**Low lifting transport vehicle for racks**

**Who and why**
- Small factories move loaded racks with forklifts and need wide aisles for them. We want a driverless vehicle that drives under a rack, lifts it, follows floor tape and sets it down.
- Each order is for one customer. About 60 vehicles a year.

**Racks and site**
- Clear space under a rack: 470 mm high, 1,050 mm between its legs.
- Payload 3,000 kg, rack included. Its centre lies within 150 mm along and 100 mm across of the deck's middle, and up to 500 mm above the deck.
- Dry indoor concrete with 5 mm steps and ramps up to 2°.
- Magnetic tape, 30 to 50 mm wide.

**Targets**
- Deck rises 100 mm within 25 s. Rack feet at least 25 mm off the floor.
- Travels forwards, backwards and sideways, and turns on the spot within a 2.2 m circle.
- At least 35 m/min loaded; stops within 10 mm of its mark.
- Own mass at most 1,100 kg.
- 48 V supply. An 8-hour shift on one charge: 20 racks an hour, moving half the time, loaded for half of that.
- Charges at a dock or by plug.
- Driverless truck safety to ISO 3691-4.
- With a flat battery, staff can free the empty vehicle and push or tow it away.

**Cost**
- Build cost at most 25,000 dollars.

**Our shop**
- Plate fabrication and general machining.
- No moulds or casting patterns: no order would repay them.
- Two fitters build each vehicle, with one hoist.

**Design reasoning**

**What the racks demand**

Vehicle and payload weigh 950 + 3,000 kg, or 38.7 kN. A 2° ramp takes 1.35 kN, rolling at 2% takes 0.78 kN, and accelerating at 0.3 m/s² takes 1.19 kN. The drive therefore needs 3.3 kN. The lift carries 29.4 kN plus about 2 kN of deck.

**1. Moving sideways: two steered drive wheels**

Two fixed wheels driven at different speeds would be cheaper and could turn on the spot, but they cannot travel sideways. I put a steered drive wheel on the centre line at each end, 1,080 mm apart, with four twin-wheel casters between them. Curved ends and bumpers keep the turning circle to about 2.0 m.

**2. Fitting a drive under 470 mm: the motor lies beside the wheel**

An upright motor above the wheel would be too tall. A 250 mm wheel, 50 mm for turntable, bearing and clearance, and a 147 mm motor with brake reach 447 mm before any deck. The motor therefore lies on the axle line and drives a 56:1 reducer inside the wheel.
- Torque: 4.3 N m × 56 × 0.9 = 216 N m per wheel. Needed: 3.3 kN × 0.125 m / 2 = 206 N m.
- Speed: 2,900 rpm / 56 gives 40 m/min.
- The motor's end reaches 218 mm from the steering axis, and the drive unit is lowered in from above, so the bay plate has a 450 mm opening.

**3. Steering without slip rings**

Wheels that run both ways reach every direction within ±90°. I allow ±120°, and the cables lie in one loose turn around the axis. A 400 W servo drives an 18-tooth pinion round a fixed 90-tooth ring through a 50:1 gearbox: 1.27 × 250 × 0.85 = 270 N m. Scrubbing a 75 mm tyre under 5.8 kN at a friction of 0.8 takes about 0.8 × 5,800 × 0.075 / 4 = 87 N m.

Ring and pinion are 42CrMo4. One dowel sits in a round hole of the ring and the other in a slot, so any ring fits any plate.

**4. Grip, empty and laden: two kinds of spring**

Rigidly mounted drive wheels would lift off at a floor step. Each drive unit slides on four 25 mm rods, 10 mm down and 20 mm up.
- Empty: two coil springs of 750 N and the unit's own weight give 2.3 kN on the tyre.
- Laden: the body sinks about 9 mm onto two stiff polyurethane springs, and the tyre carries about 5.8 kN.
- Grip needed on the ramp: 3.3 / 11.6 = 0.28.

The casters yield for 8 mm only and then stand solid, so a tall load does not sway on springs.

**5. Lifting from the corners: four worm jacks**

A scissor lift with 700 mm arms folded to 100 mm would need 31.4 kN / tan 8.2° = 218 kN, and it would fill the battery's space. Four 25 kN jacks stand on 1,440 × 744 mm instead. With the load at its furthest offset, one jack carries about 12 kN. The screws lock themselves.

Four servos would save the cross shafts but add two motors and two drives. The cost aim settles it: one 750 W servo at each end drives two jacks. Limited to 1.84 N m, it gives 16.6 N m at the worm and 24 kN. The worst end needs 18.8 kN.

Two 40 mm posts take the side load. At full lift, a stop on the brakes puts about 3 kN on each, and a 124 mm lever makes that about 60 MPa.

**6. A deck that stays light**

The long tubes are 60 × 60 × 8 mm in S355, with about 22,700 mm³ of section modulus each. An even payload over 1,440 mm gives 29.4 kN × 1,440 / 8 = 5.3 kN m. That is 117 MPa in the pair, or about 148 MPa in one tube with the load offset across. The sag is about 4 mm.

A solid plate of the same stiffness would be 26 mm thick and weigh about 345 kg. The tubes with a 6 mm plate weigh about 165 kg, so the mass limit decides for tubes.

**7. A frame around two large side openings**

The side plates are only 5 mm thick and lose most of their height at the service panels. Two 15 mm girders beside the battery carry the bending there. The jacks, less the wheels' support, bring about 4 kN m to each bulkhead. The girders are still 240 mm deep at their dip, which gives 14 MPa. Stiffness and weldability set the plate thickness, not strength.

**8. Seeing people from inside a closed nose**

A safety scanner looks out of a slot at each end, with a contact bumper below. The end walls shade the flanks. Sideways travel is therefore held to 0.3 m/s, with warning lamps and sounder, and with ultrasonic sensors that are not safety-rated. Someone beside it can still be crushed, so both flanks need safety-rated detection that stops it; its place has to be worked out, with 48 mm left to each rack leg. That detection is not in the model below yet. It holds up the release, and so do the casters, the ramp foot and the welds named below.

**9. Power and rescue**

The 48 V, 100 Ah battery sits low in the middle. The estimated average draw is 450 W, or 3.6 of 4.8 kWh in a shift. Charging is by side contacts or an end socket. A key switch in the charging panel opens both traction brakes, and a rescue pack in the socket supplies it when the battery is dead.

**How it is made**
- Frame, deck and skin: mostly laser-cut S355 and S235, welded and powder coated. Flat parts need no tooling.
- Seats for jacks, rod sleeves and guides: milled after welding, because welding would pull them out of plane. The bay plate is 18 mm thick so that 3 mm can come off.
- Shafts, rods, sleeves and flanges: turned. Posts and suspension rods are also ground and hard chromed.
- Motor housing: turned from 6061, with bearing and stator seats in one chucking.
- Guards, cable mast and loop tray: printed in PA12, which suits 120 of each a year without a mould.
- Bought: jacks, gearboxes, servos, wheels, casters, bearings, battery, bellows and controls.

**Order of assembly**
1. Weld the main frame and sides, mill the seats, add the end skins and rims, and coat.
2. Fit hoisting eyes, sensors, scanners, lamps and bumpers.
3. Lower in each geared jack, then its cross shaft and second jack. Close the coupling and its guard.
4. Build the drive units on the bench, lower them through the bay openings and fit the springs from below.
5. Fit electric plates, battery, cables and side panels, then the casters.
6. Clamp the bellows. Lower the deck: its tapered posts enter first, then the jack heads find their pockets. Screw it down from above.

For service, the side panels open the electric bays, and the motor's terminal box lets a worn phase cable be changed with the motor closed.

**Check against the brief**
- Rack space: met; 430 mm high and 953 mm wide over the lamps.
- Payload 3,000 kg: met at the jacks, 12 of 25 kN, and at the lift motors, 18.8 of 24 kN. The deck tubes bear an evenly spread load at 148 of 355 MPa, or 296 if the rack bears only at mid-length. The fatigue of their welds at 160 lifts a shift isn't shown and has to be worked out before release. Casters missed by estimate, and to be tested: with the load 100 mm across, a sideways stop on the brakes takes one to an estimated 20 kN for a moment, past its 13.7 kN rolling rating but within its 27.5 kN static rating; both offsets at once take it to 38.7 / 2 + 29.4 × 150 / 866 = 24 kN at most, with all the weight on two casters 866 mm apart. The order therefore asks for casters whose maker allows 2,500 kg, or 24.5 kN, in an emergency stop; until a maker confirms it, this stays missed. The steady load with both offsets is (38.7 − 11.6) / 4 + 29.4 × 150 / (2 × 866) + 29.4 × 100 / (2 × 636) = 11.6 kN on a level floor, and up to 12.7 kN as the casters trail. That is within their rolling rating, but a 2° slope across adds 29.4 × sin 2° × 1,021 / (2 × 636) = 0.8 kN and leaves 0.2 kN for an uneven floor. What a 5 mm step adds must be calculated, then tested; past 13.7 kN the order needs a higher rolling rating.
- Lift: met; 100 mm in 20 s.
- Rack feet: met at rest; 530 − 9 − 4 − 470 = 47 mm, less a few millimetres of lean. Met by estimate, and to be tested, in a sideways stop on the brakes, where an estimated lean of 1.4° takes 525 × sin 1.4° = 13 mm at the legs and leaves 34 mm. The deck stands 430 mm high for this: at 420 mm such a stop would leave only 24 mm. For driving in under a rack, 40 mm remain. Not shown at a ramp foot: feet beyond the casters lose their overhang × tan 2°, so the buyer has to give the racks' length.
- All directions: met. Turning circle: met, about 2.0 m.
- Speed: met lengthways, 40 m/min. Missed sideways, where 0.3 m/s is 18 m/min, until the flanks' detection allows 35 or the buyer, still to be asked, needs less.
- Ramps: drive force met; a steady climb takes (1.35 + 0.78) kN × 0.125 m / 2 = 133 of 216 N m per wheel, and starting 206 of the 400 N m peak. Clearance missed at a sharp ramp foot with an offset load, until the lean is worked out. The bumper's front needs 582 × tan 2° = 20 mm, and the nose behind it 532 × tan 2° = 19 mm. The end skins stop at the bumper's lower edge, which gives both 29 mm at rest; 8 mm lower, level with the side plates, the nose would have 21 mm, and lean would use up the rest. The end walls behind them have 21 − 444 × tan 2° = 5 mm left for lean; until that is shown to be enough, the foot must be eased.
- 5 mm steps, tape following and 10 mm stopping: to be tested.
- Mass: met, 950 kg.
- 48 V and charging both ways: met. Full shift: to be tested.
- ISO 3691-4: missed until both flanks have safety-rated detection; the rest to be tested. About 800 kg set down 850 mm from the middle tips the vehicle, because the casters stand well inside the ends. The brief keeps the load's centre within 150 mm along, so the casters can stay, but the deck is to be stencilled, which the model does not show yet, with that limit and "Racks only" once it is coated.
- Freeing a dead vehicle: provided; pushing force to be tested.
- Cost: not costed; parts and hours must be priced before release. Flat plate, catalogue drives, printed guards and two lift motors serve it.
- Two fitters and one hoist: to be tried on the first vehicle; deck and drive units go in one at a time.

**Trade-offs I accept**
- The battery comes out only with the deck off.
- The weld under the turntable carries all of a drive wheel's load. This one stays open: it needs a fatigue calculation and a fatigue test before release.
- The side bays are vented, so the vehicle is for dry floors only.

design.py (build123d, millimetres) builds the pieces and their assembly, and ends with product, the parts list, where each made piece names the folder of its shop programs. Its other words: bodies: what moves as one, the first standing still; joins: how the copies of a body hold; joints: a tree, each at 0 in the pose drawn; stops: copies that meet at the end of a range; couples: gears, screws, belts and cables; rolls: how it runs on the floor; springs: their two ends; cables: drawn only; order: each copy with the way it comes from, and how far; show: about six seconds of the product at work; along: threaded on before the wire is fixed; slings: cloth or cord fast to two bodies; carries: the load of its use; yearly: how many are made in a year; spec: the ratings, loads, sizes and flows of such a product; drives: what moves each axis; tools: tool points with their payload; tolerances: datums, sizes and fits that matter, by piece. Part 1 of 5:

FILE: design.py
"""Low lifting AGV with two steered drive wheels: 3,000 kg on a deck that rises 100 mm.

The vehicle runs along x. Its ends and side bays are alike, turned half round: sizes are
given for the rear (+x) end and the far (+y) side.
"""
import math
from collections import defaultdict

from build123d import *


# ---- Body
LENGTH, WIDTH, HEIGHT = 1950, 950, 430
BODY_LOW, BODY_TOP = 30, 345
NOSE_X, NOSE_R, CORNER_R = 925, 1150, 80
SKIN_T = 5
SKIN_FLAT = 6  # straight between two rolled bends
SIDE_X = 740  # ground weld between side plate and end skin
SIDE_Y = WIDTH / 2
INNER_Y = SIDE_Y - SKIN_T
NOSE_CENTRE = NOSE_X - NOSE_R
CORNER_Y = SIDE_Y - CORNER_R
NOSE_ANGLE = math.degrees(math.asin(CORNER_Y / math.hypot(NOSE_R - CORNER_R, SKIN_FLAT)) - math.atan(SKIN_FLAT / (NOSE_R - CORNER_R)))
CORNER_X = NOSE_CENTRE + math.sqrt((NOSE_R - CORNER_R) ** 2 + SKIN_FLAT ** 2 - CORNER_Y ** 2)
ARCH_X, ARCH_TOP, ARCH_TOP_W, ARCH_FOOT_W, ARCH_R = 502, 110, 134, 302, 20
SLOT_LOW, SLOT_TOP, SLOT_BACK, SLOT_R = 75, 145, 837, 10
SLOT_END_ANGLE = math.degrees(math.acos((SLOT_BACK - CORNER_X) / CORNER_R))
SLOT_PLATE_Y = 415
RECESS, RECESS_Z, RECESS_BACK = 75, 266, 890
BOX_T, BOX_DEPTH, BOX_HOLE, BOX_SCREWS = 2, 29.3, 24, 48
BUTTON_Y, BUTTON_Z, BUTTON_HOLE = 385, 283, 22.3  # IEC 60947-5-1 panel hole
BUTTON_ANGLE = math.degrees(math.asin(BUTTON_Y / NOSE_R))
LAMP_Z, LAMP_T, LAMP_PROUD, LAMP_DEPTH, LAMP_PLAY = 190, 6, 1.5, 10, 0.6
LAMP_SLOT_Z = LAMP_Z + LAMP_PLAY / 2 - 0.1  # the lens lies on a glue line of 0.1; sealant fills the play above it
BUMPER_LOW, BUMPER_TOP, BUMPER_END_X = 38, 60, 797
BUMPER_Z = (BUMPER_LOW + BUMPER_TOP) / 2
RAIL_T, RAIL_H, RAIL_ANGLE = 6, 16, 20
RAIL_SCREW_ANGLES, ACCESS_HOLE = (-15, -5, 5, 15), 12
BUMPER_LEAD_ANGLE, LEAD_HOLE, BUSH_HOLE = 7, 8, 16
SONAR_X, SONAR_Z, SONAR_HOLE, SONAR_SCREWS = (245, 682), 90, 25, 50
TAPE_SCREWS = [(x, z) for x in (-110, 110) for z in (40, 70)]
CAP_HOLES = [(883, 0), (902, 0)]
HORN_END, HORN_LOW = 420, 60
HORN_TOP, HORN_Y, HORN_T, HORN_LUG = 150, -INNER_Y + 1, 22, 4
HORN_HOLES, HORN_LEAD = [(HORN_Y + HORN_T + 9, z) for z in (125, 142)], (HORN_Y + HORN_T - 7, 135)
OPENING_Y = 436
CHARGE_W, CHARGE_H, CHARGE_SCREWS = 160, 60, (184, 40)
RELEASE_UP, RELEASE_TURN = 75, 45  # key switch in the charging panel that opens both traction brakes

# ---- Side panels and screen
PANEL_W, PANEL_H, PANEL_Z, PANEL_R, PANEL_GAP = 410, 230, 205, 5, 1
PANEL_SCREW_X, PANEL_SCREW_Z = 194, 103
POCKET_W, POCKET_H, SCREEN_TILT = 230, 185, 10
HOOD_T, HOOD_DEPTH = 2, 40
SCREEN_PLATE_T, SCREEN_PLATE_H, SCREEN_UP = 3, 187, 96
SCREEN_W, SCREEN_H, BEZEL_T, GLASS_W, GLASS_H = 200, 146, 6, 154, 87
SCREEN_CUTOUT = (192, 138)  # cut-out of a 7 inch operator panel
STRIP_W, STRIP_H, STRIP_HOLE_X = 38, 250, 7

# ---- Frame
FRAME_T = 15
FLOOR_Z, FLOOR_Y = 45, 410
FLOOR_TOP = FLOOR_Z + FRAME_T
FRAME_TOP = BODY_TOP - SKIN_T
BULKHEAD_X, GIRDER_Y, GIRDER_DIP = 280, 208, 300
WINDOW_Y, WINDOW_Z, WINDOW, WINDOW_R, TRIM_T = 283, 275, 96, 10, 2  # cable way
BAY_Z, BAY_T, BAY_HOLE = 200, 18, 450
SEAT_STOCK, SEAT_ROOM = 3, 1  # milled off a seat after welding; room round what stands on it
BAY_FACE = BAY_Z + BAY_T
BAY_TOP = BAY_FACE - SEAT_STOCK  # the level of the seats
BAY_X = BULKHEAD_X + FRAME_T
BAY_FIXING = [(x, side * y) for x, y in ((325, 380), (800, 240)) for side in (-1, 1)]  # the frame is screwed to the mill's risers by these
WALL_X, WALL_Y = SLOT_BACK - FRAME_T, 427
GUSSET_L, GUSSET_H = 145, 110
GRIP_X, GRIP_Z, GRIP_OUT, GRIP_PITCH = 325, 262, 21, 13  # cable clamp on each gusset
SHELF_X, SHELF_T, SHELF_PLAY, SHELF_MOUTH = 195, 16, 3, 36
SHELF_Z = FRAME_TOP - FRAME_T
RISER_X, RISER_Y, SCANNER_RISER, FLOOR_LEAD = 810, 150, (788, -115), (210, -60)  # cable ways
TOW_Y, TOW_Z = 200, 110  # M16 for DIN 580 eye bolts, which go in through the scanner slot, for towing only
HOIST_X, HOIST_Y = 560, 385  # four upright eye bolts on the bay plates hoist the vehicle once its deck is off
SCANNER_X, SCANNER_NECK, SCANNER_LEAD_Z = 872, (50, 56), 112
SCANNER_BASE, SCANNER_SCREWS, SCANNER_LUG = (66, 80, 34), 92, 5  # under the slot's floor
BUMPER_LEAD_Y = 140

# ---- Deck and bellows
DECK_T, STROKE = 6, 100
OVERRUN = 3  # from each end of the stroke to its hard stop
DECK_LOW = HEIGHT - DECK_T
JACK_X, JACK_Y, JACK_PCD, JACK_SINK = 720, 372, 75, 15
GUIDE_X, GUIDE_PCD, GUIDE_SINK = 245, 80, 11.5
FLAG_Y, FLAG_SCREWS = 350, (160, 178)
EDGE_SCREW_X, EDGE_SCREW_Y = (-752, -350, 0, 350, 752), 469
END_SCREW_X, END_SCREW_Y = 797, (-418, 0, 418)
TUBE, TUBE_WALL, TUBE_R = 60, 8, 12
LONG_TUBE_Y, CROSS_TUBE_X, SHORT_TUBE_Y = 400, 330, 185
PAD_X, PAD_Y, GUIDE_PAD = (650, 775), 310, 100
PAD_POCKET, PAD_MOUTH = 100, 2  # the pocket takes a jack's head, and its chamfer leads it in
PAD_BEVEL = (18, 52)  # its outer corners pass the screws of the bellows' clamp
PAD_LOW = DECK_LOW - FRAME_T
BELLOWS_X, BELLOWS_Y, PLEAT, PLEATS, FABRIC_T = 797, 463, 14, 6, 1
DEEP_PLEAT = 20  # the inner folds, three quarters open at full lift
HEM_T, HEM_X, HEM_Y = 3, 802, 474
CLAMP_T, CLAMP_W = 3, 12
CLAMP_X, CLAMP_Y = 776, OPENING_Y + CLAMP_W / 2
CLAMP_SCREW_X, CLAMP_SCREW_Y = (-700, -350, 0, 350, 700), (-400, -135, 135, 400)
FLAG_T, FLAG_W, FLAG_X, FLAG_LOW = 4, 30, (148, 258), 226
CREEP = 4  # a switch this far before each end of the stroke slows its own motor and checks that motor's encoder
LIMIT_Z = (FLAG_LOW + CREEP, FLAG_LOW + STROKE - CREEP)
PROX_L, PROX_GAP = 45, 2

# ---- Lift
WORM_OFFSET, WORM_HEIGHT, JACK_LEAD, JACK_RATIO, LIFT_RATIO = 45, 45, 6, 6, 10
JACK_FEET = [(x, y) for x in (-45, 82) for y in (-45, 45)]
JACK_BASE, JACK_BASE_X, JACK_BASE_R, JACK_BALL_R = (159, 120), 17.5, 12, 20
JACK_HALF = JACK_BASE[1] / 2
JACK_PILOT, JACK_PILOT_L, JACK_FACE_PCD = 30, 2, 38  # on the face where the worm's shaft comes out
JACK_HANDS = {1: "Jack", -1: "Right jack"}  # by side: seen from its worm, a jack has the shaft on the left or on the right
LIFT_LIMIT = 24000  # N for one motor, at the torque limit of its drive
JACK_SLOT, JACK_SLIDE = 46, 52  # the jacks slide out under the top cap
SHAFT_X, SHAFT_Z = JACK_X + WORM_OFFSET, BAY_TOP + WORM_HEIGHT
SPLITTER_HALF, SPLITTER_HUB, SPLITTER_NECK, SPLITTER_PILOT, SPLITTER_PILOT_L, SPLITTER_PCD = 40, (44, 36), 125, 54, 3, 68
ADAPTER_T, ADAPTER_BORE = 8, 22  # the flange by which the gearbox hangs on its jack
SPLITTER_Y = JACK_Y - JACK_HALF - ADAPTER_T - SPLITTER_HALF
COUPLING_Y, COUPLING_D, COUPLING_L, COUPLING_SCREW = 278, 40, 56, (5, 12)
GUARD_T, GUARD_GAP, GUARD_SCREWS = 3, 3, [(-35, -12), (-35, 12)]
SHAFT_D, SHAFT_END_D, SHAFT_ENDS = 20, 16, (58, 40)  # the coupling can slide back on its long end
SHAFT_Y, COUPLING_SLIDE, GUARD_SLIDE = 2 - COUPLING_Y, 30, 40
SHAFT_L = SPLITTER_Y - SPLITTER_HUB[0] + SHAFT_ENDS[1] - SHAFT_Y
KEY_W, KEY_L, KEY_DEPTH = 5, 20, 3  # DIN 6885 A
SHAFT_KEYS = (13, SHAFT_L - 20)
POST_D, POST_L, POST_SOCKET, POST_THREAD, POST_TAPER = 40, 257, 36, 30, (3, 6)
GUIDE_SLEEVE_D, GUIDE_SLEEVE_L, GUIDE_BUSH_D, GUIDE_BUSH_L = 56, 110, 44, 40
GUIDE_COLLAR_D, GUIDE_COLLAR_T, GUIDE_COLLAR_SCREWS = 98, 10, (40, 70)
GUIDE_TOP = SHELF_Z + SHELF_T + GUIDE_COLLAR_T
GUIDE_HUB_D, GUIDE_FLANGE_D, GUIDE_FLANGE_T = 60, 96, 14
GUIDE_FLANGE_Z = GUIDE_TOP + OVERRUN
GUIDE_FLANGE_H = PAD_LOW - GUIDE_FLANGE_Z
RUN_FIT, SLIP_FIT, BEARING_FIT = 0.08, 0.04, 0.01  # on the diameter
LEAD_IN = 0.5

# ---- Casters
CASTER_X, CASTER_Y, CASTER_D, TRAIL = 433, 318, 125, 40
CASTER_W, CASTER_TRACK, CASTER_CROWN = 60, 62, 3  # twin crowned wheels, which roll round the swivel instead of scrubbing
CASTER_HOLES, CASTER_PLATE_T = (105, 140), 10  # EN 12532 top plate
# Each caster's axle is on an arm that is sprung only for a light load: it leaves its first stop at 1.2 kN, gives 8 at 250 N/mm,
# and from 3.2 kN stands on two steel posts, so that the laden vehicle runs on rigid casters
CASTER_PIVOT_X, CASTER_SPRING_X, CASTER_SPRING_Z, CASTER_SWING = 88, 48, 78, 3.6
CASTER_SPRING_D, CASTER_SPRING_BORE, CASTER_SPRING_FITTED = 48, 18, 32  # two of 1,280 N/mm, 33.5 free

# ---- Suspension
DRIVE_X, DROOP, BUMP = 540, 10, 20  # from the empty vehicle's height; that is +-15 about the height at half load
MOUNT_Z, MOUNT_T, MOUNT_EDGE, MOUNT_HOLE = 300, 20, 30, 160  # its underside is faced
MOUNT_TOP = MOUNT_Z + MOUNT_T
ROD_PITCH, ROD_D, ROD_SPIGOT_D, ROD_SPIGOT_L, ROD_THREAD = (366, 352), 25, 20, 10, 25
ROD_FLANGE_D, ROD_FLANGE_T, ROD_PCD, ROD_FILLET = 56, 12, 40, 1.5
SLEEVE_D, SLEEVE_BORE, SLEEVE_BUSH_D, SLEEVE_BUSH_L = 34, 26, 28, 25
SLEEVE_COLLAR_D, SLEEVE_COLLAR_T, SLEEVE_PCD = 60, 8, 48
SPRING_WIRE, SPRING_D, SPRING_COILS, SPRING_FREE, SPRING_FITTED = 7, 50, 7, 117, 100  # 44 N/mm, 750 N as fitted
LOAD_SPRING_D, LOAD_SPRING_BORE, LOAD_SPRING_LIP = 52, 35, 10  # 110 free; its lip folds with next to no force until the body has sunk by 5, then 375 N/mm
SEAT_D, SEAT_T, SEAT_L, SEAT_SOCKET = 52, 8, 14, 4
SEAT_Z = BAY_Z - SPRING_FITTED - SEAT_T
ROD_Z = SEAT_Z + SEAT_L - SEAT_SOCKET
ROD_L = MOUNT_Z - ROD_Z
SLEEVE_Z = SEAT_Z + SEAT_L + BUMP
SLEEVE_L = MOUNT_Z - ROD_FLANGE_T - DROOP - SLEEVE_Z
SLEEVE_SEAT = SLEEVE_BUSH_L + 2

# ---- Steering
STEER_RANGE, STEER_RATIO = 120, 50
STEER_STOP, STOP_PIN = 127, (25, 40)  # past the switches the turntable's lobe meets a pin
STOP_SPIGOT, STOP_THREAD, STOP_WASHER = (20, MOUNT_T - 1), 16, (8.4, 32, 5)  # a screw from above draws the pin's shoulder against the wheel plate
MODULE, RING_TEETH, PINION_TEETH, BACKLASH = 3, 90, 18, 0.15
PINION_Y = -MODULE * (RING_TEETH + PINION_TEETH) / 2
RING_T, RING_PCD = 20, 236
DOWEL, DOWEL_SEAT, DOWEL_VENT = (8, 30), 11, 4  # each dowel stands over the floor of its hole in the ring gear, and under the loop tray
DOWEL_ANGLE, DOWEL_SLOT = 30, (10, DOWEL[0] + SLIP_FIT)  # the ring gear takes one dowel in a round hole, and the other in a slot that points at it
PINION_T, PINION_BORE, PINION_RECESS_D, PINION_RECESS, PINION_KEY, PINION_KEY_DEPTH = 22, 25, 34, 7, 8, 3.3
PINION_HUB_D, PINION_HUB_L, PINION_GAP = 42, 13, 2
SLEW_BORE, SLEW_D, SLEW_T, SLEW_INNER_PCD, SLEW_OUTER_PCD, SLEW_SINK = 90, 210, 25, 112, 187, 8.6
SLEW_SCREWS = 12  # in each ring of a crossed roller bearing 90 x 210 x 25
SPACER_D, SPACER_T, SPACER_BORE, SPACER_PILOTS = 132, 4, 80, (3, 5)
SLEW_Z = MOUNT_Z - SLEW_T
TABLE_Z = SLEW_Z - SPACER_T - FRAME_T
PINION_Z = MOUNT_Z - PINION_GAP - PINION_T
TABLE_W, TABLE_Y, TABLE_LOBE, TABLE_SLOT, TABLE_MOUTH = 190, (-60, 85), 46, 40, 54
SPOT, SPACER_SPOT_D, STEER_SPOT_D, LEG_SPOT_D = 1, 134, 82, 170  # spot faces of the wheel carrier
TABLE_T, LEG_FIXING = FRAME_T + SPOT, [(x, 110) for x in (-70, 0, 70)]  # the leg is screwed to the mill's fixture by three holes
STEER_Z = TABLE_Z + SPOT
CLEAT_X, CLEAT_SCREWS, GRIP_SCREWS = 84, 68, 54
# Three phases, the brake and encoder cable and the steering motor's: diameter, place across the turntable's slot and height in the loop tray
LOOM = [(7, 15.6, 336), (7, 8.3, 343.5), (7, 1, 351), (7, -6.3, 358.5), (9, -14.7, 367)]
LOOM_X, LOOM_Z = -14, TABLE_Z + 5  # where they rise; their height in the slot
MAST_D, MAST_T, MAST_FLOOR, MAST_SCREWS, LOOP_TOP = 79, 3, (150, 80, 2), (132, 62), 376
LOOP_D, LOOP_T, LOOP_FLOOR, LOOP_PCD, LOOP_EXIT = 290, 2, 330, 304, 110
STEER_PILOT, STEER_PCD, STEER_BOX_L = 50, 70, 95
SHROUD_R, SHROUD_END, SHROUD_LUG_R, SHROUD_LUG_ANGLE = 41, 35, 53.5, 29  # guard round the pinion
STEER_LIMIT_ANGLE = STEER_RANGE - 90 + 12  # the switches see the pinion's rim 2 degrees past the range

# ---- Traction; lengths run along the axle from the middle of the wheel
WHEEL_D, WHEEL_W, WHEEL_RATIO = 250, 75, 56
AXLE_Z = WHEEL_D / 2
HUB_D, HUB_BORE, HUB_WEB, HUB_PILOT, HUB_PCD = 200, 176, 12, 50, 80
LEG_Y, LEG_T, LEG_W, LEG_BORE, LEG_PCD, PILOT_L = 45, 20, 180, 100, 150, 6
LEG_BEVEL = 10  # weld groove along the leg's head on the wheel's side, where cable mast and cleat leave no land for a fillet
MOTOR_Y = LEG_Y + LEG_T
MOTOR_FLANGE_D, MOTOR_FLANGE_T, MOTOR_D, MOTOR_END = 168, 12, 134, 135
STATOR_D, STATOR_Y, STACK, WINDING_ROOM = 115, 97, 25, 111.4
ROTOR_BORE, ROTOR_SEAT_D, ROTOR_OVERHANG = 72, 24, 2
ROTOR_KEY, ROTOR_KEY_DEPTHS, ROTOR_KEY_Y = (8, 7), (4, 3.3), 108  # DIN 6885 A; depths in shaft and hub
FRONT_BEARING, FRONT_BEARING_Y = (20, 42, 12), 67  # 6004
REAR_BEARING, REAR_BEARING_Y = (17, 35, 10), 132  # 6003
WAVE_WASHER = (29, 34.6, 0.4, 1.7)  # bore, outside, sheet and working height; 3.8 free
SEAL = (17, 30)
MOTOR_SHAFT_Y, MOTOR_SHAFT_D, MOTOR_KEYS = (28, 208), 14, (42, 158)
# The terminal box stands on a flat of the housing; its sizes run along the axle from its middle, upward, and outward from the flat
TERMINAL_Y, TERMINAL_FLAT, TERMINAL_BOX, TERMINAL_WALL, TERMINAL_R = 119, 62, (80, 60, 36), 3, 6
TERMINAL_FOOT, TERMINAL_FIXING, TERMINAL_LID_SCREWS = (56, 50, 6), (34, 40, -9), (68, 48)
TERMINAL_WAY, TERMINAL_WAY_AT, WINDING_LEAD = 12, (-31, 9), 3.4  # the winding's three leads come out in front of its end turns
STUD_PITCH, STUD_DROP, STUD_FOOT, STUD_LEVELS, LUG_D = 22, 9, 14, (19, 25), 10  # each M5 stud clamps a lead of the winding and a phase cable
GLAND_L, GLAND_THREAD, GLAND_WALL = 20, 12, 6  # one for each phase
THERMISTOR_HOLE, THERMISTOR_AT = 3, (0, 53)
SHIELD_T, SHIELD_PCD, SHIELD_THREAD = 12, 124.5, 14
SHIELD_RECESS = (34, 1.5)  # room for the brake's hub of 30, which turns with the shaft
BRAKE_Y = MOTOR_END + SHIELD_T
BRAKE_D, BRAKE_L, BRAKE_PCD, BRAKE_HUB_L = 103, 42.8, 90, 22
CIRCLIP_Y, CIRCLIP_GROOVE_D, CIRCLIP_GROOVE_W, CIRCLIP_T = BRAKE_Y + BRAKE_HUB_L, 13.4, 1.1, 1  # DIN 471 for a shaft of 14
ENCODER_PLATE_T, ENCODER_PCD, ENCODER_BORE = 4, 46, 10
COVER_D, COVER_L, COVER_T, COVER_R, COVER_LEAD, COVER_HOLE = 112, 65, 1.5, 3, 54, 12

# ---- Battery and electrics
BATTERY, BATTERY_POLES = (370, 330, 230), [(-120, 120), (120, 120)]
BATTERY_EYES, BATTERY_DATA = [(-120, 0), (120, 0)], (120, -120)
TRAY_T, TRAY_W, TRAY_LIP = 2, 404, 25
STRAP_T, STRAP_W, STRAP_X, STRAP_SCREW_Y = 4, 30, 60, 190
FOAM, FOAM_FITTED = (300, 25, 6), 4  # under each strap
BRACKET_T, BRACKET_W, BRACKET_Z, BRACKET_REACH = 4, 240, (32, 86), 50
TAPE_SENSOR_X, TAPE_SENSOR_SCREWS = 34, 150
READER_SCREWS = (84, 54)
IO_Z, IO_SCREWS, IO_SIZE = 160, 110, (150, 40, 24)
PLATE_T, PLATE_SIZE, PLATE_Y, PLATE_SCREWS, PLATE_SPACER = 4, (516, 180), 318, (412, 160), 15
PLATE_TOP = FLOOR_TOP + PLATE_SPACER + PLATE_T
FOOT_T, FOOT_REACH, PLUG_H = 3, 9, 10
# Units on the two plates: width, length, height, and their places
UNITS = {"Traction drive": (50, 130, 130), "Steering drive": (36, 130, 130), "Lift drive": (36, 130, 130), "Terminal block": (50, 130, 45),
         "Contactor": (50, 50, 70), "Charge diodes": (50, 50, 70), "Fuse holder": (50, 130, 40), "Precharge unit": (26, 130, 30), "Converter": (52, 130, 60),
         "Radio": (40, 130, 80), "Vehicle controller": (96, 130, 55), "Safety controller": (68, 130, 100), "Brake chopper": (26, 130, 110)}
DRIVE_ROW = [("Traction drive", 232, 0), ("Steering drive", 180, 0), ("Lift drive", 134, 0), ("Terminal block", 78, 0)]
POWER_ROW = DRIVE_ROW + [("Contactor", 20, -44), ("Contactor", 20, 44), ("Contactor", -36, 44), ("Charge diodes", -36, -44), ("Fuse holder", -92, 0),
                         ("Precharge unit", -136, 0), ("Converter", -181, 0), ("Radio", -234, 0)]
CONTROL_ROW = DRIVE_ROW + [("Vehicle controller", -5, 0), ("Safety controller", -90, 0), ("Brake chopper", -243, 0)]
BOARD_X, BOARD_SIZE, BOARD_T, BOARD_HOLES, BOARD_STANDOFF = -185, (80, 110), 1.6, (70, 100), 10
BOARD_SOCKETS = {"supply": (0, 47), "inputs": (28, 0), "lamps": (-30, -20), "sounder": (-30, 20)}

PITCH = {3: 0.5, 4: 0.7, 5: 0.8, 6: 1.0, 8: 1.25, 10: 1.5, 12: 1.75, 16: 2.0}
TAP_DRILL = {3: 2.5, 4: 3.3, 5: 4.2, 6: 5.0, 8: 6.8, 10: 8.5, 12: 10.2, 16: 14.0}
CLEAR = {3: 3.4, 4: 4.5, 5: 5.5, 6: 6.6, 8: 9, 10: 11, 12: 13.5}  # ISO 273 medium
X, Y, Z = Vector(1, 0, 0), Vector(0, 1, 0), Vector(0, 0, 1)


# ================================================================ Patterns and features
def polar(d, count, start=0):
    return [(d / 2 * math.cos(a), d / 2 * math.sin(a)) for a in (math.radians(start + 360 * k / count) for k in range(count))]


def grid(a, b, x=0, y=0):
    return [(x + i * a / 2, y + j * b / 2) for i in (-1, 1) for j in (-1, 1)]


def around(centres, pattern):
    return [(x + u, y + v) for x, y in centres for u, v in pattern]


def heading(angle):
    return Vector(math.cos(math.radians(angle)), math.sin(math.radians(angle)), 0)


def on(origin, z=Z, x=X):
    return Location(Plane(origin, x_dir=x, z_dir=z))


def rod(d, z0, z1, points=((0, 0),), frame=Location(), mode=Mode.ADD):
    with Locations(*[frame * Pos(x, y, (z0 + z1) / 2) for x, y in points]):
        Cylinder(d / 2, abs(z1 - z0), mode=mode)


def bore(d, z0, z1, points=((0, 0),), frame=Location()):
    rod(d, z0, z1, points, frame, Mode.SUBTRACT)


def block(x0, x1, y0, y1, z0, z1, frame=Location(), mode=Mode.ADD):
    with Locations(frame * Pos((x0 + x1) / 2, (y0 + y1) / 2, (z0 + z1) / 2)):
        Box(abs(x1 - x0), abs(y1 - y0), abs(z1 - z0), mode=mode)


def tapped(d, face, depth, points=((0, 0),)):
    """Blind thread from the face at that z, downward if depth is positive; the core hole goes three pitches further."""
    bore(d, face, face - depth, points)
    bore(TAP_DRILL[d], face, face - depth - math.copysign(3 * PITCH[d], depth), points)


def seat(d, t, points=((0, 0),), faces=(0, 1)):
    """H7 hole through a plate, with a lead-in at its underside (0), its top (1) or both."""
    bore(d, 0, t, points)
    for face in faces:
        with Locations(*[Pos(x, y, face * t) * Rot(180 * face, 0, 0) for x, y in points]):
            Cone(d / 2 + LEAD_IN, d / 2, LEAD_IN, align=(Align.CENTER, Align.CENTER, Align.MIN), mode=Mode.SUBTRACT)


def sunk(d, top, points, frame=Location()):
    """Countersunk hole for an ISO 10642 screw."""
    with Locations(*[frame * Pos(x, y, top) for x, y in points]):
        CounterSinkHole(CLEAR[d] / 2, 1.12 * d, depth=12, counter_sink_angle=90)


def keyway(y, d, width=KEY_W, depth=KEY_DEPTH):
    """DIN 6885 keyway on the +x side of a shaft along z."""
    with BuildSketch(Plane((d / 2 - depth, 0, y), x_dir=Z, z_dir=X)) as slot:
        SlotOverall(KEY_L, width)
    extrude(slot.sketch, amount=d, mode=Mode.SUBTRACT)


def half_section(points):
    """Radius and height of each corner of a turned piece."""
    with BuildSketch(Plane.XZ) as section:
        with BuildLine():
            Polyline(*points, close=True)
        make_face()
    return section.sketch


def stepped(outside, inside=(), edge=0.5):
    """Half section from rows (diameter, from, to) along z; every outer corner of a step is chamfered by edge."""
    out = [(d / 2, z) for d, a, b in outside for z in (a, b)]
    back = [(d / 2, z) for d, a, b in inside for z in (a, b)] or [(0, out[0][1]), (0, out[-1][1])]
    corners, points = [Vector(*p) for p in out + back[::-1]], []
    for before, p, after in zip(corners[-1:] + corners, corners, corners[1:] + corners[:1]):
        size = min(edge, (p - before).length / 2.5, (after - p).length / 2.5)
        if p.X and size and (p - before).cross(after - p).Z > 0:
            points += [p + (before - p).normalized() * size, p + (after - p).normalized() * size]
        else:
            points.append(p)
    return half_section([(p.X, p.Y) for p in points])


def bent_section(middle, t):
    """Section of a strip that is bent to an inside radius of one thickness; middle runs along its mid-plane, in x and z."""
    with BuildSketch(Plane.XZ) as section:
        with BuildLine():
            FilletPolyline(*middle, radius=1.5 * t)
        trace(line_width=t)
    return section.sketch


def arc(centre, r, a0, a1):
    return ThreePointArc(*[Vector(centre) + heading(a) * r for a in (a0, (a0 + a1) / 2, a1)])


def sector(centre, r0, r1, a0, a1, z):
    with BuildSketch(Plane.XY.offset(z)) as face:
        with BuildLine():
            inner, outer = arc(centre, r0, a0, a1), arc(centre, r1, a0, a1)
            Line(inner @ 0, outer @ 0)
            Line(inner @ 1, outer @ 1)
        make_face()
    return face.sketch


def end_outline(inset, x0, z=0):
    """Plan of the body from x0 to the nose, inset from its outer face."""
    nose, corner = NOSE_R - inset, CORNER_R - inset
    start = min(x0, SIDE_X)
    with BuildSketch(Plane.XY.offset(z)) as plan:
        with BuildLine():
            front = arc((NOSE_CENTRE, 0), nose, -NOSE_ANGLE, NOSE_ANGLE)
            for side in (-1, 1):
                turn = arc((CORNER_X, side * CORNER_Y), corner, side * NOSE_ANGLE, side * 90)
                Line(front @ max(side, 0), turn @ 0)
                Line(turn @ 1, (start, side * (SIDE_Y - inset)))
            Line((start, inset - SIDE_Y), (start, SIDE_Y - inset))
        make_face()
        if x0 > start:
            with Locations((x0, 0)):
                Rectangle(LENGTH, 2 * WIDTH, align=(Align.MAX, Align.CENTER), mode=Mode.SUBTRACT)
    return plan.sketch


def nose_at(angle, z):
    """Frame on the outer face of the end skin: z points out, y up."""
    return on(Vector(NOSE_CENTRE, 0, z) + heading(angle) * NOSE_R, heading(angle), heading(angle + 90))


def gear_outline(teeth):
    """Involute teeth of 20 degrees, one of them on +x."""
    pitch = MODULE * teeth / 2
    base, tip, root = pitch * math.cos(math.radians(20)), pitch + MODULE, pitch - 1.25 * MODULE
    involute = lambda r: math.tan(math.acos(base / r)) - math.acos(base / r)
    half = lambda r: math.degrees((math.pi * MODULE / 2 - BACKLASH) / (2 * pitch) + involute(pitch) - involute(max(r, base)))
    radii = [max(base, root) + (tip - max(base, root)) * (k / 5) ** 1.5 for k in range(6)]
    with BuildLine() as tooth:
        for side in (-1, 1):
            Spline(*[heading(side * half(r)) * r for r in radii])
            if root < base:
                Line(heading(side * half(base)) * root, heading(side * half(base)) * base)
        arc((0, 0), tip, -half(tip), half(tip))
        arc((0, 0), root, half(root), 360 / teeth - half(root))
    return Face(Wire([edge.rotate(Axis.Z, 360 * k / teeth) for k in range(teeth) for edge in tooth.edges()]))


JACKS = grid(2 * JACK_X, 2 * JACK_Y)
GUIDES = [(-GUIDE_X, 0), (GUIDE_X, 0)]
RODS = grid(*ROD_PITCH)
JACK_HEAD_HOLES, GUIDE_HEAD_HOLES, GUIDE_COLLAR_HOLES = polar(JACK_PCD, 4), polar(GUIDE_PCD, 4, 45), grid(*GUIDE_COLLAR_SCREWS)
SLEEVE_HOLES, HUB_HOLES, LEG_HOLES = polar(SLEEVE_PCD, 4), polar(HUB_PCD, 8), polar(LEG_PCD, 6, 30)
ROD_HOLES, JACK_FACE_HOLES, SPLITTER_HOLES = polar(ROD_PCD, 4, 45), polar(JACK_FACE_PCD, 4), polar(SPLITTER_PCD, 4, 45)
MAST_HOLES, LOOP_HOLES, TOW_HOLES = grid(*MAST_SCREWS), polar(LOOP_PCD, 3, 30), [(-TOW_Y, TOW_Z), (TOW_Y, TOW_Z)]
JACK_SEATS, JACK_SEAT = [(x + JACK_BASE_X, y) for x, y in JACKS[2:]], [size + 2 * SEAT_ROOM for size in JACK_BASE]
STOP_PIN_AT = heading(STEER_STOP - 90) * -PINION_Y + heading(STEER_STOP - 10) * (TABLE_LOBE + STOP_PIN[0] / 2)
STOP_PINS = [(side * STOP_PIN_AT.X, STOP_PIN_AT.Y) for side in (-1, 1)]
SLEW_INNER_HOLES, SLEW_OUTER_HOLES = polar(SLEW_INNER_PCD, SLEW_SCREWS), polar(SLEW_OUTER_PCD, SLEW_SCREWS, 15)
BRIDGE_HOLE, *TABLE_HOLES = SLEW_INNER_HOLES  # the first lies over the turntable's cable way: its screw takes a nut under the spacer
HOIST_HOLES = [(HOIST_X, -HOIST_Y), (HOIST_X, HOIST_Y)]
TERMINAL_HOLES, TERMINAL_LID_HOLES, STUDS = grid(*TERMINAL_FIXING), grid(*TERMINAL_LID_SCREWS), [(k * STUD_PITCH, -STUD_DROP) for k in (-1, 0, 1)]
STUD_BOARD_HOLES = [(side * STUD_PITCH / 2, -STUD_DROP) for side in (-1, 1)]
RING_HOLES, RING_DOWELS = polar(RING_PCD, 6), polar(RING_PCD, 2, DOWEL_ANGLE)
STEER_HOLES, SHIELD_HOLES, BRAKE_HOLES = polar(STEER_PCD, 4, 45), polar(SHIELD_PCD, 4, 45), polar(BRAKE_PCD, 3, 90)
ENCODER_HOLES, CLEAT_HOLES = polar(ENCODER_PCD, 2), around([(CLEAT_X, 0)], polar(CLEAT_SCREWS, 2, 90))
STEER_LIMITS = [(side * -PINION_Y * heading(STEER_LIMIT_ANGLE).X, -PINION_Y * heading(STEER_LIMIT_ANGLE).Y) for side in (-1, 1)]
LIFT_LIMITS = [(-FLAG_Y, LIMIT_Z[0]), (FLAG_Y, LIMIT_Z[1])]
SONARS = [(side * x, SONAR_Z) for side in (-1, 1) for x in SONAR_X]
SONAR_HOLES = polar(SONAR_SCREWS, 2, 90)
PANEL_HOLES = grid(2 * PANEL_SCREW_X, 2 * PANEL_SCREW_Z)
FLAG_HOLES = [(i * x, j * FLAG_Y) for i in (-1, 1) for j in (-1, 1) for x in FLAG_SCREWS]
HEM_HOLES = [(x, j * EDGE_SCREW_Y) for j in (-1, 1) for x in EDGE_SCREW_X] + [(i * END_SCREW_X, y) for i in (-1, 1) for y in END_SCREW_Y]
CLAMP_HOLES = [(x, j * CLAMP_Y) for j in (-1, 1) for x in CLAMP_SCREW_X] + [(i * CLAMP_X, y) for i in (-1, 1) for y in CLAMP_SCREW_Y]
STRAP_HOLES = grid(2 * STRAP_X, 2 * STRAP_SCREW_Y)
SCANNER_HOLES = [(SCANNER_X, side * SCANNER_SCREWS / 2) for side in (-1, 1)]
TAPE_SENSOR_HOLES = [(TAPE_SENSOR_X, side * TAPE_SENSOR_SCREWS / 2) for side in (-1, 1)]
IO_HOLES = polar(IO_SCREWS, 2)
ACCESS_HOLES = [(round((WALL_X + FRAME_T / 2 - NOSE_CENTRE) * math.tan(math.radians(angle))), BUMPER_Z) for angle in RAIL_SCREW_ANGLES]
WALL_LEADS = [(0, SCANNER_LEAD_Z), (BUMPER_LEAD_Y, BUMPER_Z + 5)]
RISERS, WINDOWS = [(RISER_X, -RISER_Y), (RISER_X, RISER_Y), SCANNER_RISER], [(-WINDOW_Y, WINDOW_Z), (WINDOW_Y, WINDOW_Z)]
GRIP_HOLES = polar(GRIP_SCREWS, 2, 90)
GUSSET_HOLES = around([(GRIP_X - BAY_X, GRIP_Z - BAY_FACE)], GRIP_HOLES)
SHROUD_HOLES = [(side * SHROUD_LUG_R * heading(SHROUD_LUG_ANGLE).X, SHROUD_LUG_R * heading(SHROUD_LUG_ANGLE).Y) for side in (-1, 1)]
unit_holes = lambda row: [(x, y + side * (UNITS[name][1] / 2 + FOOT_REACH)) for name, x, y in row for side in (-1, 1)]


# ================================================================ Skin
def make_side_plate():
    with BuildPart() as plate:
        with BuildSketch() as outline:
            with Locations((0, BODY_LOW)):
                Rectangle(2 * SIDE_X, BODY_TOP - BODY_LOW, align=(Align.CENTER, Align.MIN))
            with Locations((-ARCH_X, 0), (ARCH_X, 0)):
                Polygon((-ARCH_FOOT_W / 2, BODY_LOW), (ARCH_FOOT_W / 2, BODY_LOW), (ARCH_TOP_W / 2, ARCH_TOP), (-ARCH_TOP_W / 2, ARCH_TOP), align=None, mode=Mode.SUBTRACT)
            fillet([v for v in outline.vertices() if abs(v.X) < SIDE_X - 1], ARCH_R)
            with Locations(*SONARS):
                Circle(SONAR_HOLE / 2, mode=Mode.SUBTRACT)
            with Locations((0, PANEL_Z)):
                RectangleRounded(PANEL_W + 2 * PANEL_GAP, PANEL_H + 2 * PANEL_GAP, PANEL_R + PANEL_GAP, mode=Mode.SUBTRACT)
        extrude(amount=SKIN_T)
        sunk(3, SKIN_T, around(SONARS, SONAR_HOLES))
        sunk(4, SKIN_T, TAPE_SCREWS)
    return plate.part


def make_end_skin():
    slot_z, slot_h = (SLOT_LOW + SLOT_TOP) / 2, SLOT_TOP - SLOT_LOW
    with BuildPart() as skin:
        extrude(end_outline(0, SIDE_X, BUMPER_LOW), amount=BODY_TOP - BUMPER_LOW, dir=Z)  # no lower than the bumper, for ramps
        extrude(end_outline(SKIN_T, SIDE_X - 1, BODY_LOW), amount=BODY_TOP - BODY_LOW, dir=Z, mode=Mode.SUBTRACT)
        block(SLOT_BACK, NOSE_X + 1, -CORNER_Y - 15, CORNER_Y + 15, SLOT_LOW, SLOT_TOP, mode=Mode.SUBTRACT)  # scanner slot
        for side in (-1, 1):
            corner, out = Vector(CORNER_X, side * CORNER_Y), heading(side * SLOT_END_ANGLE)
            with BuildSketch(Plane(corner + out * CORNER_R + Z * slot_z, x_dir=heading(side * (SLOT_END_ANGLE + 90)), z_dir=out)):
                RectangleRounded(60, slot_h, SLOT_R, align=(Align.MAX, Align.CENTER))
            extrude(amount=20, both=True, mode=Mode.SUBTRACT)
            lamp = sector(corner, CORNER_R / 2, CORNER_R + 5, side * NOSE_ANGLE, side * 90, LAMP_SLOT_Z)
            extrude(lamp, amount=(LAMP_T + LAMP_PLAY) / 2, both=True, mode=Mode.SUBTRACT)
            bore(BUTTON_HOLE, -10, 5, frame=nose_at(side * BUTTON_ANGLE, BUTTON_Z))
        block(RECESS_BACK, NOSE_X + 1, -RECESS / 2, RECESS / 2, RECESS_Z - RECESS / 2, RECESS_Z + RECESS / 2, mode=Mode.SUBTRACT)
        for angle in RAIL_SCREW_ANGLES:
            bore(CLEAR[4], -10, 5, frame=nose_at(angle, BUMPER_Z))
        bore(LEAD_HOLE, -10, 5, frame=nose_at(BUMPER_LEAD_ANGLE, BUMPER_Z))
    return skin.part


def make_top_cap():
    with BuildPart() as cap:
        extrude(end_outline(SKIN_T, CORNER_X), amount=SKIN_T, dir=Z)
        bore(4, 0, SKIN_T, [(CLAMP_X, y) for y in CLAMP_SCREW_Y] + CAP_HOLES)  # M4
    return cap.part


def make_rim_strip():
    with BuildPart() as strip:
        block(-CORNER_X, CORNER_X, OPENING_Y, INNER_Y, 0, SKIN_T)
        bore(4, 0, SKIN_T, [(x, CLAMP_Y) for x in CLAMP_SCREW_X])  # M4
    return strip.part


def slot_outline():
    with BuildSketch() as outline:
        with Locations((NOSE_CENTRE, 0)):
            Circle(NOSE_R - SKIN_T)
        with Locations((SLOT_BACK, 0)):
            Rectangle(NOSE_X, 2 * SLOT_PLATE_Y, align=(Align.MIN, Align.CENTER), mode=Mode.INTERSECT)
    return outline.sketch


def make_slot_floor():
    with BuildPart() as plate:
        extrude(slot_outline(), amount=SKIN_T)
        with BuildSketch(), Locations((SCANNER_X, 0)):
            RectangleRounded(*(size + 1 for size in SCANNER_NECK), 5)
        extrude(amount=SKIN_T, mode=Mode.SUBTRACT)
        bore(4, 0, SKIN_T, SCANNER_HOLES)  # M4
    return plate.part


def make_slot_roof():
    with BuildPart() as plate:
        extrude(slot_outline(), amount=SKIN_T)
    return plate.part


def make_switch_box():
    """Open tray behind the end recess; its floor's inner face is z = 0."""
    half, flat = (RECESS + BOX_T) / 2, RECESS / 2 - BOX_T
    with BuildPart() as tray:
        channel = bent_section([(-half, BOX_DEPTH), (-half, -BOX_T / 2), (half, -BOX_T / 2), (half, BOX_DEPTH)], BOX_T)
        for section in (channel, channel.rotate(Axis.Z, 90)):
            extrude(section, amount=flat - BOX_T, both=True)
        bore(BOX_HOLE, -BOX_T, 0)
        bore(CLEAR[4], -BOX_T, 0, grid(BOX_SCREWS, BOX_SCREWS))
    return tray.part


def make_screen_panel():
    with BuildPart() as panel:
        with BuildSketch():
            RectangleRounded(PANEL_W, PANEL_H, PANEL_R)
            Rectangle(POCKET_W, POCKET_H, mode=Mode.SUBTRACT)
        extrude(amount=SKIN_T)
        sunk(5, SKIN_T, PANEL_HOLES)
    return panel.part


def make_charging_panel():  # it opens the power bay
    with BuildPart() as panel:
        with BuildSketch():
            RectangleRounded(PANEL_W, PANEL_H, PANEL_R)
            RectangleRounded(CHARGE_W + 1, CHARGE_H + 1, 4, mode=Mode.SUBTRACT)
        extrude(amount=SKIN_T)
        bore(BUTTON_HOLE, 0, SKIN_T, [(0, RELEASE_UP)])
        sunk(5, SKIN_T, PANEL_HOLES)
        sunk(4, SKIN_T, grid(*CHARGE_SCREWS))
    return panel.part


HOOD_LINE = [(side * (POCKET_W + HOOD_T) / 2, z) for side, z in ((-1, -POCKET_H / 2), (-1, (POCKET_H + HOOD_T) / 2), (1, (POCKET_H + HOOD_T) / 2), (1, -POCKET_H / 2))]


def make_pocket_hood():
    with BuildPart() as hood:
        extrude(bent_section(HOOD_LINE, HOOD_T), amount=HOOD_DEPTH / 2, both=True)
    return hood.part


def make_screen_plate():
    with BuildPart() as plate:
        with BuildSketch():
            RectangleRounded(POCKET_W - 0.4, SCREEN_PLATE_H, 3, align=(Align.CENTER, Align.MIN))
            with Locations((0, SCREEN_UP)):
                RectangleRounded(*SCREEN_CUTOUT, 1, mode=Mode.SUBTRACT)
        extrude(amount=SCREEN_PLATE_T)
    return plate.part


def make_panel_strip():
    with BuildPart() as strip:
        with BuildSketch():
            RectangleRounded(STRIP_W, STRIP_H, 3)
        extrude(amount=SKIN_T)
        bore(5, 0, SKIN_T, [(-STRIP_HOLE_X, side * PANEL_SCREW_Z) for side in (-1, 1)])  # M5
    return strip.part


def make_lamp_lens():
    with BuildPart() as lens:
        extrude(sector((0, 0), CORNER_R - LAMP_DEPTH, CORNER_R + LAMP_PROUD, NOSE_ANGLE + 0.2, 89.8, 0), amount=LAMP_T, dir=Z)
    return lens.part

def make_bumper_rail():
    with BuildPart() as rail:
        extrude(sector((NOSE_CENTRE, 0), NOSE_R, NOSE_R + RAIL_T, -RAIL_ANGLE, RAIL_ANGLE, BUMPER_Z), amount=RAIL_H / 2, both=True)
        for angle in RAIL_SCREW_ANGLES:  # M4
            bore(4, -5, 10, frame=nose_at(angle, BUMPER_Z))
        bore(LEAD_HOLE, -5, 10, frame=nose_at(BUMPER_LEAD_ANGLE, BUMPER_Z))
    return rail.part


# ================================================================ Frame
def make_floor_plate():
    with BuildPart() as plate:
        block(-BULKHEAD_X, BULKHEAD_X, -FLOOR_Y, FLOOR_Y, 0, FRAME_T)
        bore(8, 0, FRAME_T, STRAP_HOLES)  # M8
        bore(6, 0, FRAME_T, grid(*PLATE_SCREWS, 0, PLATE_Y) + grid(*PLATE_SCREWS, 0, -PLATE_Y))  # M6
        bore(5, 0, FRAME_T, grid(*READER_SCREWS))  # M5
        bore(BUSH_HOLE, 0, FRAME_T, [FLOOR_LEAD])
    return plate.part


def make_bulkhead():
    with BuildPart() as plate:
        with BuildSketch():
            with Locations((0, FLOOR_Z)):
                Rectangle(2 * INNER_Y, FRAME_TOP - FLOOR_Z, align=(Align.CENTER, Align.MIN))
            with Locations(*WINDOWS):
                RectangleRounded(WINDOW, WINDOW, WINDOW_R, mode=Mode.SUBTRACT)
        extrude(amount=FRAME_T)
        bore(12, 0, FRAME_T, LIFT_LIMITS)  # M12 x 1
        bore(4, 0, FRAME_T, HORN_HOLES)  # M4
        bore(BUSH_HOLE, 0, FRAME_T, [HORN_LEAD])
    return plate.part


def make_girder():
    top = SHELF_Z
    with BuildPart() as plate:
        with BuildSketch():
            half = [(BULKHEAD_X, FLOOR_TOP), (BULKHEAD_X, top), (SHELF_X, top), (SHELF_X - top + GIRDER_DIP, GIRDER_DIP)]  # cables cross in the dip
            Polygon(*half, *[(-x, z) for x, z in half[::-1]], align=None)
        extrude(amount=FRAME_T)
    return plate.part


def make_guide_shelf():
    with BuildPart() as plate:
        block(SHELF_X, BULKHEAD_X, -GIRDER_Y - FRAME_T, GIRDER_Y + FRAME_T, 0, SHELF_T)
        bore(GUIDE_SLEEVE_D + SHELF_PLAY, 0, SHELF_T, GUIDES[1:])
        block(GUIDE_X, BULKHEAD_X, -SHELF_MOUTH / 2, SHELF_MOUTH / 2, 0, SHELF_T, mode=Mode.SUBTRACT)
        bore(8, 0, SHELF_T, around(GUIDES[1:], GUIDE_COLLAR_HOLES))  # M8
    return plate.part


def make_bay_plate():
    jacks, rods, seats = JACKS[2:], around([(DRIVE_X, 0)], RODS), BAY_T - SEAT_STOCK
    with BuildPart() as plate:
        extrude(end_outline(SKIN_T, BAY_X), amount=BAY_T, dir=Z)
        block(SLOT_BACK, NOSE_X, -SIDE_Y, SIDE_Y, 0, BAY_T, mode=Mode.SUBTRACT)
        with BuildSketch():
            with Locations((DRIVE_X, 0)):
                Circle(BAY_HOLE / 2)
            with Locations(*[(x - JACK_SLIDE / 2, y) for x, y in jacks]):
                SlotCenterToCenter(JACK_SLIDE, JACK_SLOT)
        extrude(amount=BAY_T, mode=Mode.SUBTRACT)
        with BuildSketch(Plane.XY.offset(seats)):  # the seats of jacks and rod sleeves lie in one plane
            with Locations(*JACK_SEATS):
                RectangleRounded(*JACK_SEAT, JACK_BASE_R)
            with Locations(*rods):
                Circle(SLEEVE_COLLAR_D / 2 + SEAT_ROOM)
        extrude(amount=SEAT_STOCK, mode=Mode.SUBTRACT)
        seat(SLEEVE_D, seats, rods, [1])
        bore(BUSH_HOLE, 0, BAY_T, RISERS)
        bore(CLEAR[8], 0, BAY_T, BAY_FIXING)
        bore(4, 0, BAY_T, around([(SHAFT_X, -COUPLING_Y)], GUARD_SCREWS))  # M4
        bore(CLEAR[12], 0, BAY_T, around(jacks, JACK_FEET))
        bore(12, 0, BAY_T, around([(CASTER_X, -CASTER_Y), (CASTER_X, CASTER_Y)], grid(*CASTER_HOLES)))  # M12
        bore(6, 0, BAY_T, around(rods, SLEEVE_HOLES))  # M6
        bore(16, 0, BAY_T, HOIST_HOLES)  # M16
    return plate.part


def make_gusset():
    with BuildPart() as plate:
        with BuildSketch():
            Polygon((0, 0), (GUSSET_L, 0), (GUSSET_L, FRAME_T), (FRAME_T, GUSSET_H), (0, GUSSET_H), align=None)
        extrude(amount=FRAME_T)
        bore(4, 0, FRAME_T, GUSSET_HOLES)  # M4
    return plate.part


def make_end_wall():
    with BuildPart() as plate:
        with BuildSketch():  # the tongues close the ends of the scanner slot; the top corners clear the lamps
            half = [(WALL_Y, BODY_LOW), (WALL_Y, SLOT_LOW + 8), (WALL_Y + 7, SLOT_LOW + 8), (WALL_Y + 7, SLOT_TOP - 8), (WALL_Y, SLOT_TOP - 8), (WALL_Y, SLOT_TOP + 15), (WALL_Y - 40, BAY_Z)]
            Polygon(*half, *[(-y, z) for y, z in half[::-1]], align=None)
        extrude(amount=FRAME_T)
        bore(BUSH_HOLE, 0, FRAME_T, WALL_LEADS)
        bore(ACCESS_HOLE, 0, FRAME_T, ACCESS_HOLES)  # for the driver, to the bumper's screws
        bore(16, 0, FRAME_T, TOW_HOLES)  # M16
        bore(4, 0, FRAME_T, TAPE_SCREWS + around([(0, IO_Z)], IO_HOLES))  # M4
    return plate.part


# ================================================================ Deck
def make_deck_plate():
    with BuildPart() as deck:
        with BuildSketch():
            half = end_outline(0, 0)
            add([half, half.rotate(Axis.Z, 180)])
        extrude(amount=DECK_T, dir=Z)
        bore(JACK_SINK, 0, DECK_T, around(JACKS, JACK_HEAD_HOLES))
        bore(GUIDE_SINK, 0, DECK_T, around(GUIDES, GUIDE_HEAD_HOLES))
        sunk(4, DECK_T, FLAG_HOLES)
        sunk(3, DECK_T, HEM_HOLES)
    return deck.part


TUBE_LENGTHS = {"long": 2 * PAD_X[0], "cross": 2 * LONG_TUBE_Y - TUBE, "end": 2 * PAD_Y, "short": CROSS_TUBE_X - TUBE}


def deck_tube(length):
    with BuildPart() as tube:
        with BuildSketch(Plane.YZ):
            RectangleRounded(TUBE, TUBE, TUBE_R)
            RectangleRounded(TUBE - 2 * TUBE_WALL, TUBE - 2 * TUBE_WALL, TUBE_R - TUBE_WALL, mode=Mode.SUBTRACT)
        extrude(amount=length / 2, both=True)
    return tube.part


def make_long_tube():
    return deck_tube(TUBE_LENGTHS["long"])


def make_cross_tube():
    return deck_tube(TUBE_LENGTHS["cross"])


def make_end_tube():
    return deck_tube(TUBE_LENGTHS["end"])


def make_short_tube():
    return deck_tube(TUBE_LENGTHS["short"])


def make_jack_pad():
    """A corner block as deep as the tubes, which are welded to it all round their ends. The jack's head bears on z = 0."""
    mouth, r = FRAME_T - TUBE, PAD_POCKET / 2
    (back, front), side = (x - JACK_X for x in PAD_X), JACK_Y - PAD_Y
    with BuildPart() as pad:
        with BuildSketch(Plane.XY.offset(mouth)):
            half = [(front, side - PAD_BEVEL[1]), (front - PAD_BEVEL[0], side), (back, side)]
            Polygon(*half, *[(x, -y) for x, y in half[::-1]], align=None)
        extrude(amount=TUBE)
        revolve(half_section([(0, mouth), (r + PAD_MOUTH, mouth), (r, mouth + PAD_MOUTH), (r, 0), (0, 0)]), Axis.Z, mode=Mode.SUBTRACT)
        bore(10, 0, FRAME_T, JACK_HEAD_HOLES[:1])  # M10, which passes the M8 screw and takes a DIN 580 eye bolt to hoist the deck
        bore(CLEAR[8], 0, FRAME_T, JACK_HEAD_HOLES[1:])
    return pad.part


def make_guide_pad():
    with BuildPart() as pad:
        with BuildSketch():
            RectangleRounded(GUIDE_PAD - 16, GUIDE_PAD, 8)
        extrude(amount=FRAME_T)
        bore(CLEAR[6], 0, FRAME_T, GUIDE_HEAD_HOLES)
    return pad.part


FLAG_LINE = [(FLAG_X[0], DECK_LOW - FLAG_T / 2), (FLAG_X[1] - FLAG_T / 2, DECK_LOW - FLAG_T / 2), (FLAG_X[1] - FLAG_T / 2, FLAG_LOW)]


def make_switch_flag():
    with BuildPart() as flag:
        extrude(bent_section(FLAG_LINE, FLAG_T), amount=FLAG_W / 2, both=True)
        bore(4, DECK_LOW - FLAG_T, DECK_LOW, [(x, 0) for x in FLAG_SCREWS])  # M4
    return flag.part


def make_long_hem():
    with BuildPart() as strip:
        block(-HEM_X, HEM_X, BELLOWS_Y - PLEAT, HEM_Y, 0, HEM_T)
        bore(3, 0, HEM_T, [(x, EDGE_SCREW_Y) for x in EDGE_SCREW_X])  # M3
    return strip.part


def make_short_hem():
    with BuildPart() as strip:
        block(BELLOWS_X - PLEAT, HEM_X, PLEAT - BELLOWS_Y, BELLOWS_Y - PLEAT, 0, HEM_T)
        bore(3, 0, HEM_T, [(END_SCREW_X, y) for y in END_SCREW_Y])  # M3
    return strip.part


def clamp_strip(length, screws):
    with BuildPart() as strip:
        block(-length / 2, length / 2, -CLAMP_W / 2 + 0.5, CLAMP_W / 2 - 0.5, 0, CLAMP_T)
        bore(CLEAR[4], 0, CLAMP_T, [(x, 0) for x in screws])
    return strip.part


def make_long_clamp():
    return clamp_strip(2 * CLAMP_X, CLAMP_SCREW_X)


def make_short_clamp():
    return clamp_strip(2 * OPENING_Y - 2, CLAMP_SCREW_Y)


# ================================================================ Lift
def make_guide_sleeve():
    neck = GUIDE_SLEEVE_L - GUIDE_COLLAR_T
    with BuildPart() as sleeve:
        revolve(stepped([(GUIDE_SLEEVE_D, 0, neck), (GUIDE_COLLAR_D, neck, GUIDE_SLEEVE_L)], [(GUIDE_BUSH_D, 0, GUIDE_SLEEVE_L)], 1), Axis.Z)
        bore(CLEAR[8], neck, GUIDE_SLEEVE_L, GUIDE_COLLAR_HOLES)
    return sleeve.part


def make_guide_post():
    """Its taper leads the deck in."""
    r, (step, long) = (POST_D - RUN_FIT) / 2, POST_TAPER
    with BuildPart() as post:
        revolve(half_section([(0, 0), (r - step, 0), (r, long), (r, POST_L - 1), (r - 1, POST_L), (0, POST_L)]), Axis.Z)
        tapped(12, POST_L, POST_THREAD)
    return post.part


def make_guide_flange():
    neck, floor = GUIDE_FLANGE_H - GUIDE_FLANGE_T, GUIDE_FLANGE_H - 13
    with BuildPart() as flange:
        revolve(stepped([(GUIDE_HUB_D, 0, neck), (GUIDE_FLANGE_D, neck, GUIDE_FLANGE_H)],
                        [(POST_D, 0, POST_SOCKET), (CLEAR[12], POST_SOCKET, floor), (20, floor, GUIDE_FLANGE_H)]), Axis.Z)
        bore(6, neck, GUIDE_FLANGE_H, GUIDE_HEAD_HOLES)  # M6
    return flange.part


def make_cross_shaft():
    end, near = SHAFT_END_D - SLIP_FIT, SHAFT_L - SHAFT_ENDS[1]
    with BuildPart() as shaft:
        revolve(stepped([(end, 0, SHAFT_ENDS[0]), (SHAFT_D, SHAFT_ENDS[0], near), (end, near, SHAFT_L)]), Axis.Z)
        for z in SHAFT_KEYS:
            keyway(z, SHAFT_END_D)
    return shaft.part


def make_gearbox_flange():
    """Its pilots centre the gearbox on the jack's worm. The jack's face is z = 0."""
    top = ADAPTER_T + SPLITTER_PILOT_L
    with BuildPart() as flange:
        revolve(stepped([(JACK_PILOT - SLIP_FIT, -JACK_PILOT_L, 0), (2 * SPLITTER_HALF, 0, ADAPTER_T), (SPLITTER_PILOT - SLIP_FIT, ADAPTER_T, top)], [(ADAPTER_BORE, -JACK_PILOT_L, top)]), Axis.Z)
        sunk(6, top, JACK_FACE_HOLES)
        bore(6, 0, ADAPTER_T, SPLITTER_HOLES)  # M6
    return flange.part


def make_coupling_guard():
    """Unscrewed, it slides back along the cross shaft."""
    high = SHAFT_Z - BAY_FACE
    axis, half, room = on((0, 0, high), Y), COUPLING_L / 2 + GUARD_GAP, COUPLING_D + 2 * GUARD_GAP
    with BuildPart() as guard:
        rod(room + 2 * GUARD_T, -half, half + GUARD_T, frame=axis)
        block(GUARD_SCREWS[0][0] - 7, 6, -20, 20, 0, GUARD_T + 1)
        block(-6, 6, -20, 20, 0, high)
        bore(room, -half, half, frame=axis)
        bore(SHAFT_D + 4, half, half + GUARD_T, frame=axis)
        bore(CLEAR[4], 0, GUARD_T + 1, GUARD_SCREWS)
        bore(CLEAR[6], 0, room, polar(COUPLING_L / 2, 2), on((0, 0, high), -X, Y))  # to the coupling's set screws
    return guard.part


# ================================================================ Suspension and steering
def make_rod_sleeve():
    low = BAY_TOP - SLEEVE_Z
    top, upper = low + SLEEVE_COLLAR_T, SLEEVE_L - SLEEVE_SEAT
    with BuildPart() as sleeve:
        revolve(stepped([(SLEEVE_D - SLIP_FIT, 0, low), (SLEEVE_COLLAR_D, low, top), (SLEEVE_D, top, SLEEVE_L)],
                        [(SLEEVE_BUSH_D, 0, SLEEVE_SEAT), (SLEEVE_BORE, SLEEVE_SEAT, upper), (SLEEVE_BUSH_D, upper, SLEEVE_L)]), Axis.Z)
        bore(CLEAR[6], low, top, SLEEVE_HOLES)
    return sleeve.part


def make_guide_rod():
    """The flange takes the moment of the tyre's pull into the wheel plate; the spigot only locates it."""
    neck = ROD_L - ROD_FLANGE_T
    with BuildPart() as pin:
        revolve(stepped([(ROD_D - RUN_FIT, 0, neck), (ROD_FLANGE_D, neck, ROD_L), (ROD_SPIGOT_D - SLIP_FIT, ROD_L, ROD_L + ROD_SPIGOT_L)]), Axis.Z)
        fillet(pin.edges().filter_by(GeomType.CIRCLE).filter_by_position(Axis.Z, neck - 0.1, neck + 0.1).sort_by(SortBy.RADIUS)[0], ROD_FILLET)
        tapped(10, 0, -ROD_THREAD)
        revolve(half_section([(0, ROD_L + ROD_SPIGOT_L - 3), (1.75, ROD_L + ROD_SPIGOT_L), (0, ROD_L + ROD_SPIGOT_L)]), Axis.Z, mode=Mode.SUBTRACT)  # centre hole for grinding
        bore(8, neck, ROD_L, ROD_HOLES)  # M8
    return pin.part


def make_spring_seat():
    floor = SEAT_L - SEAT_SOCKET
    with BuildPart() as cup:
        revolve(stepped([(SEAT_D, 0, SEAT_T), (SLEEVE_D, SEAT_T, SEAT_L)], [(CLEAR[10], 0, floor), (ROD_D + 0.2, floor, SEAT_L)]), Axis.Z)
    return cup.part
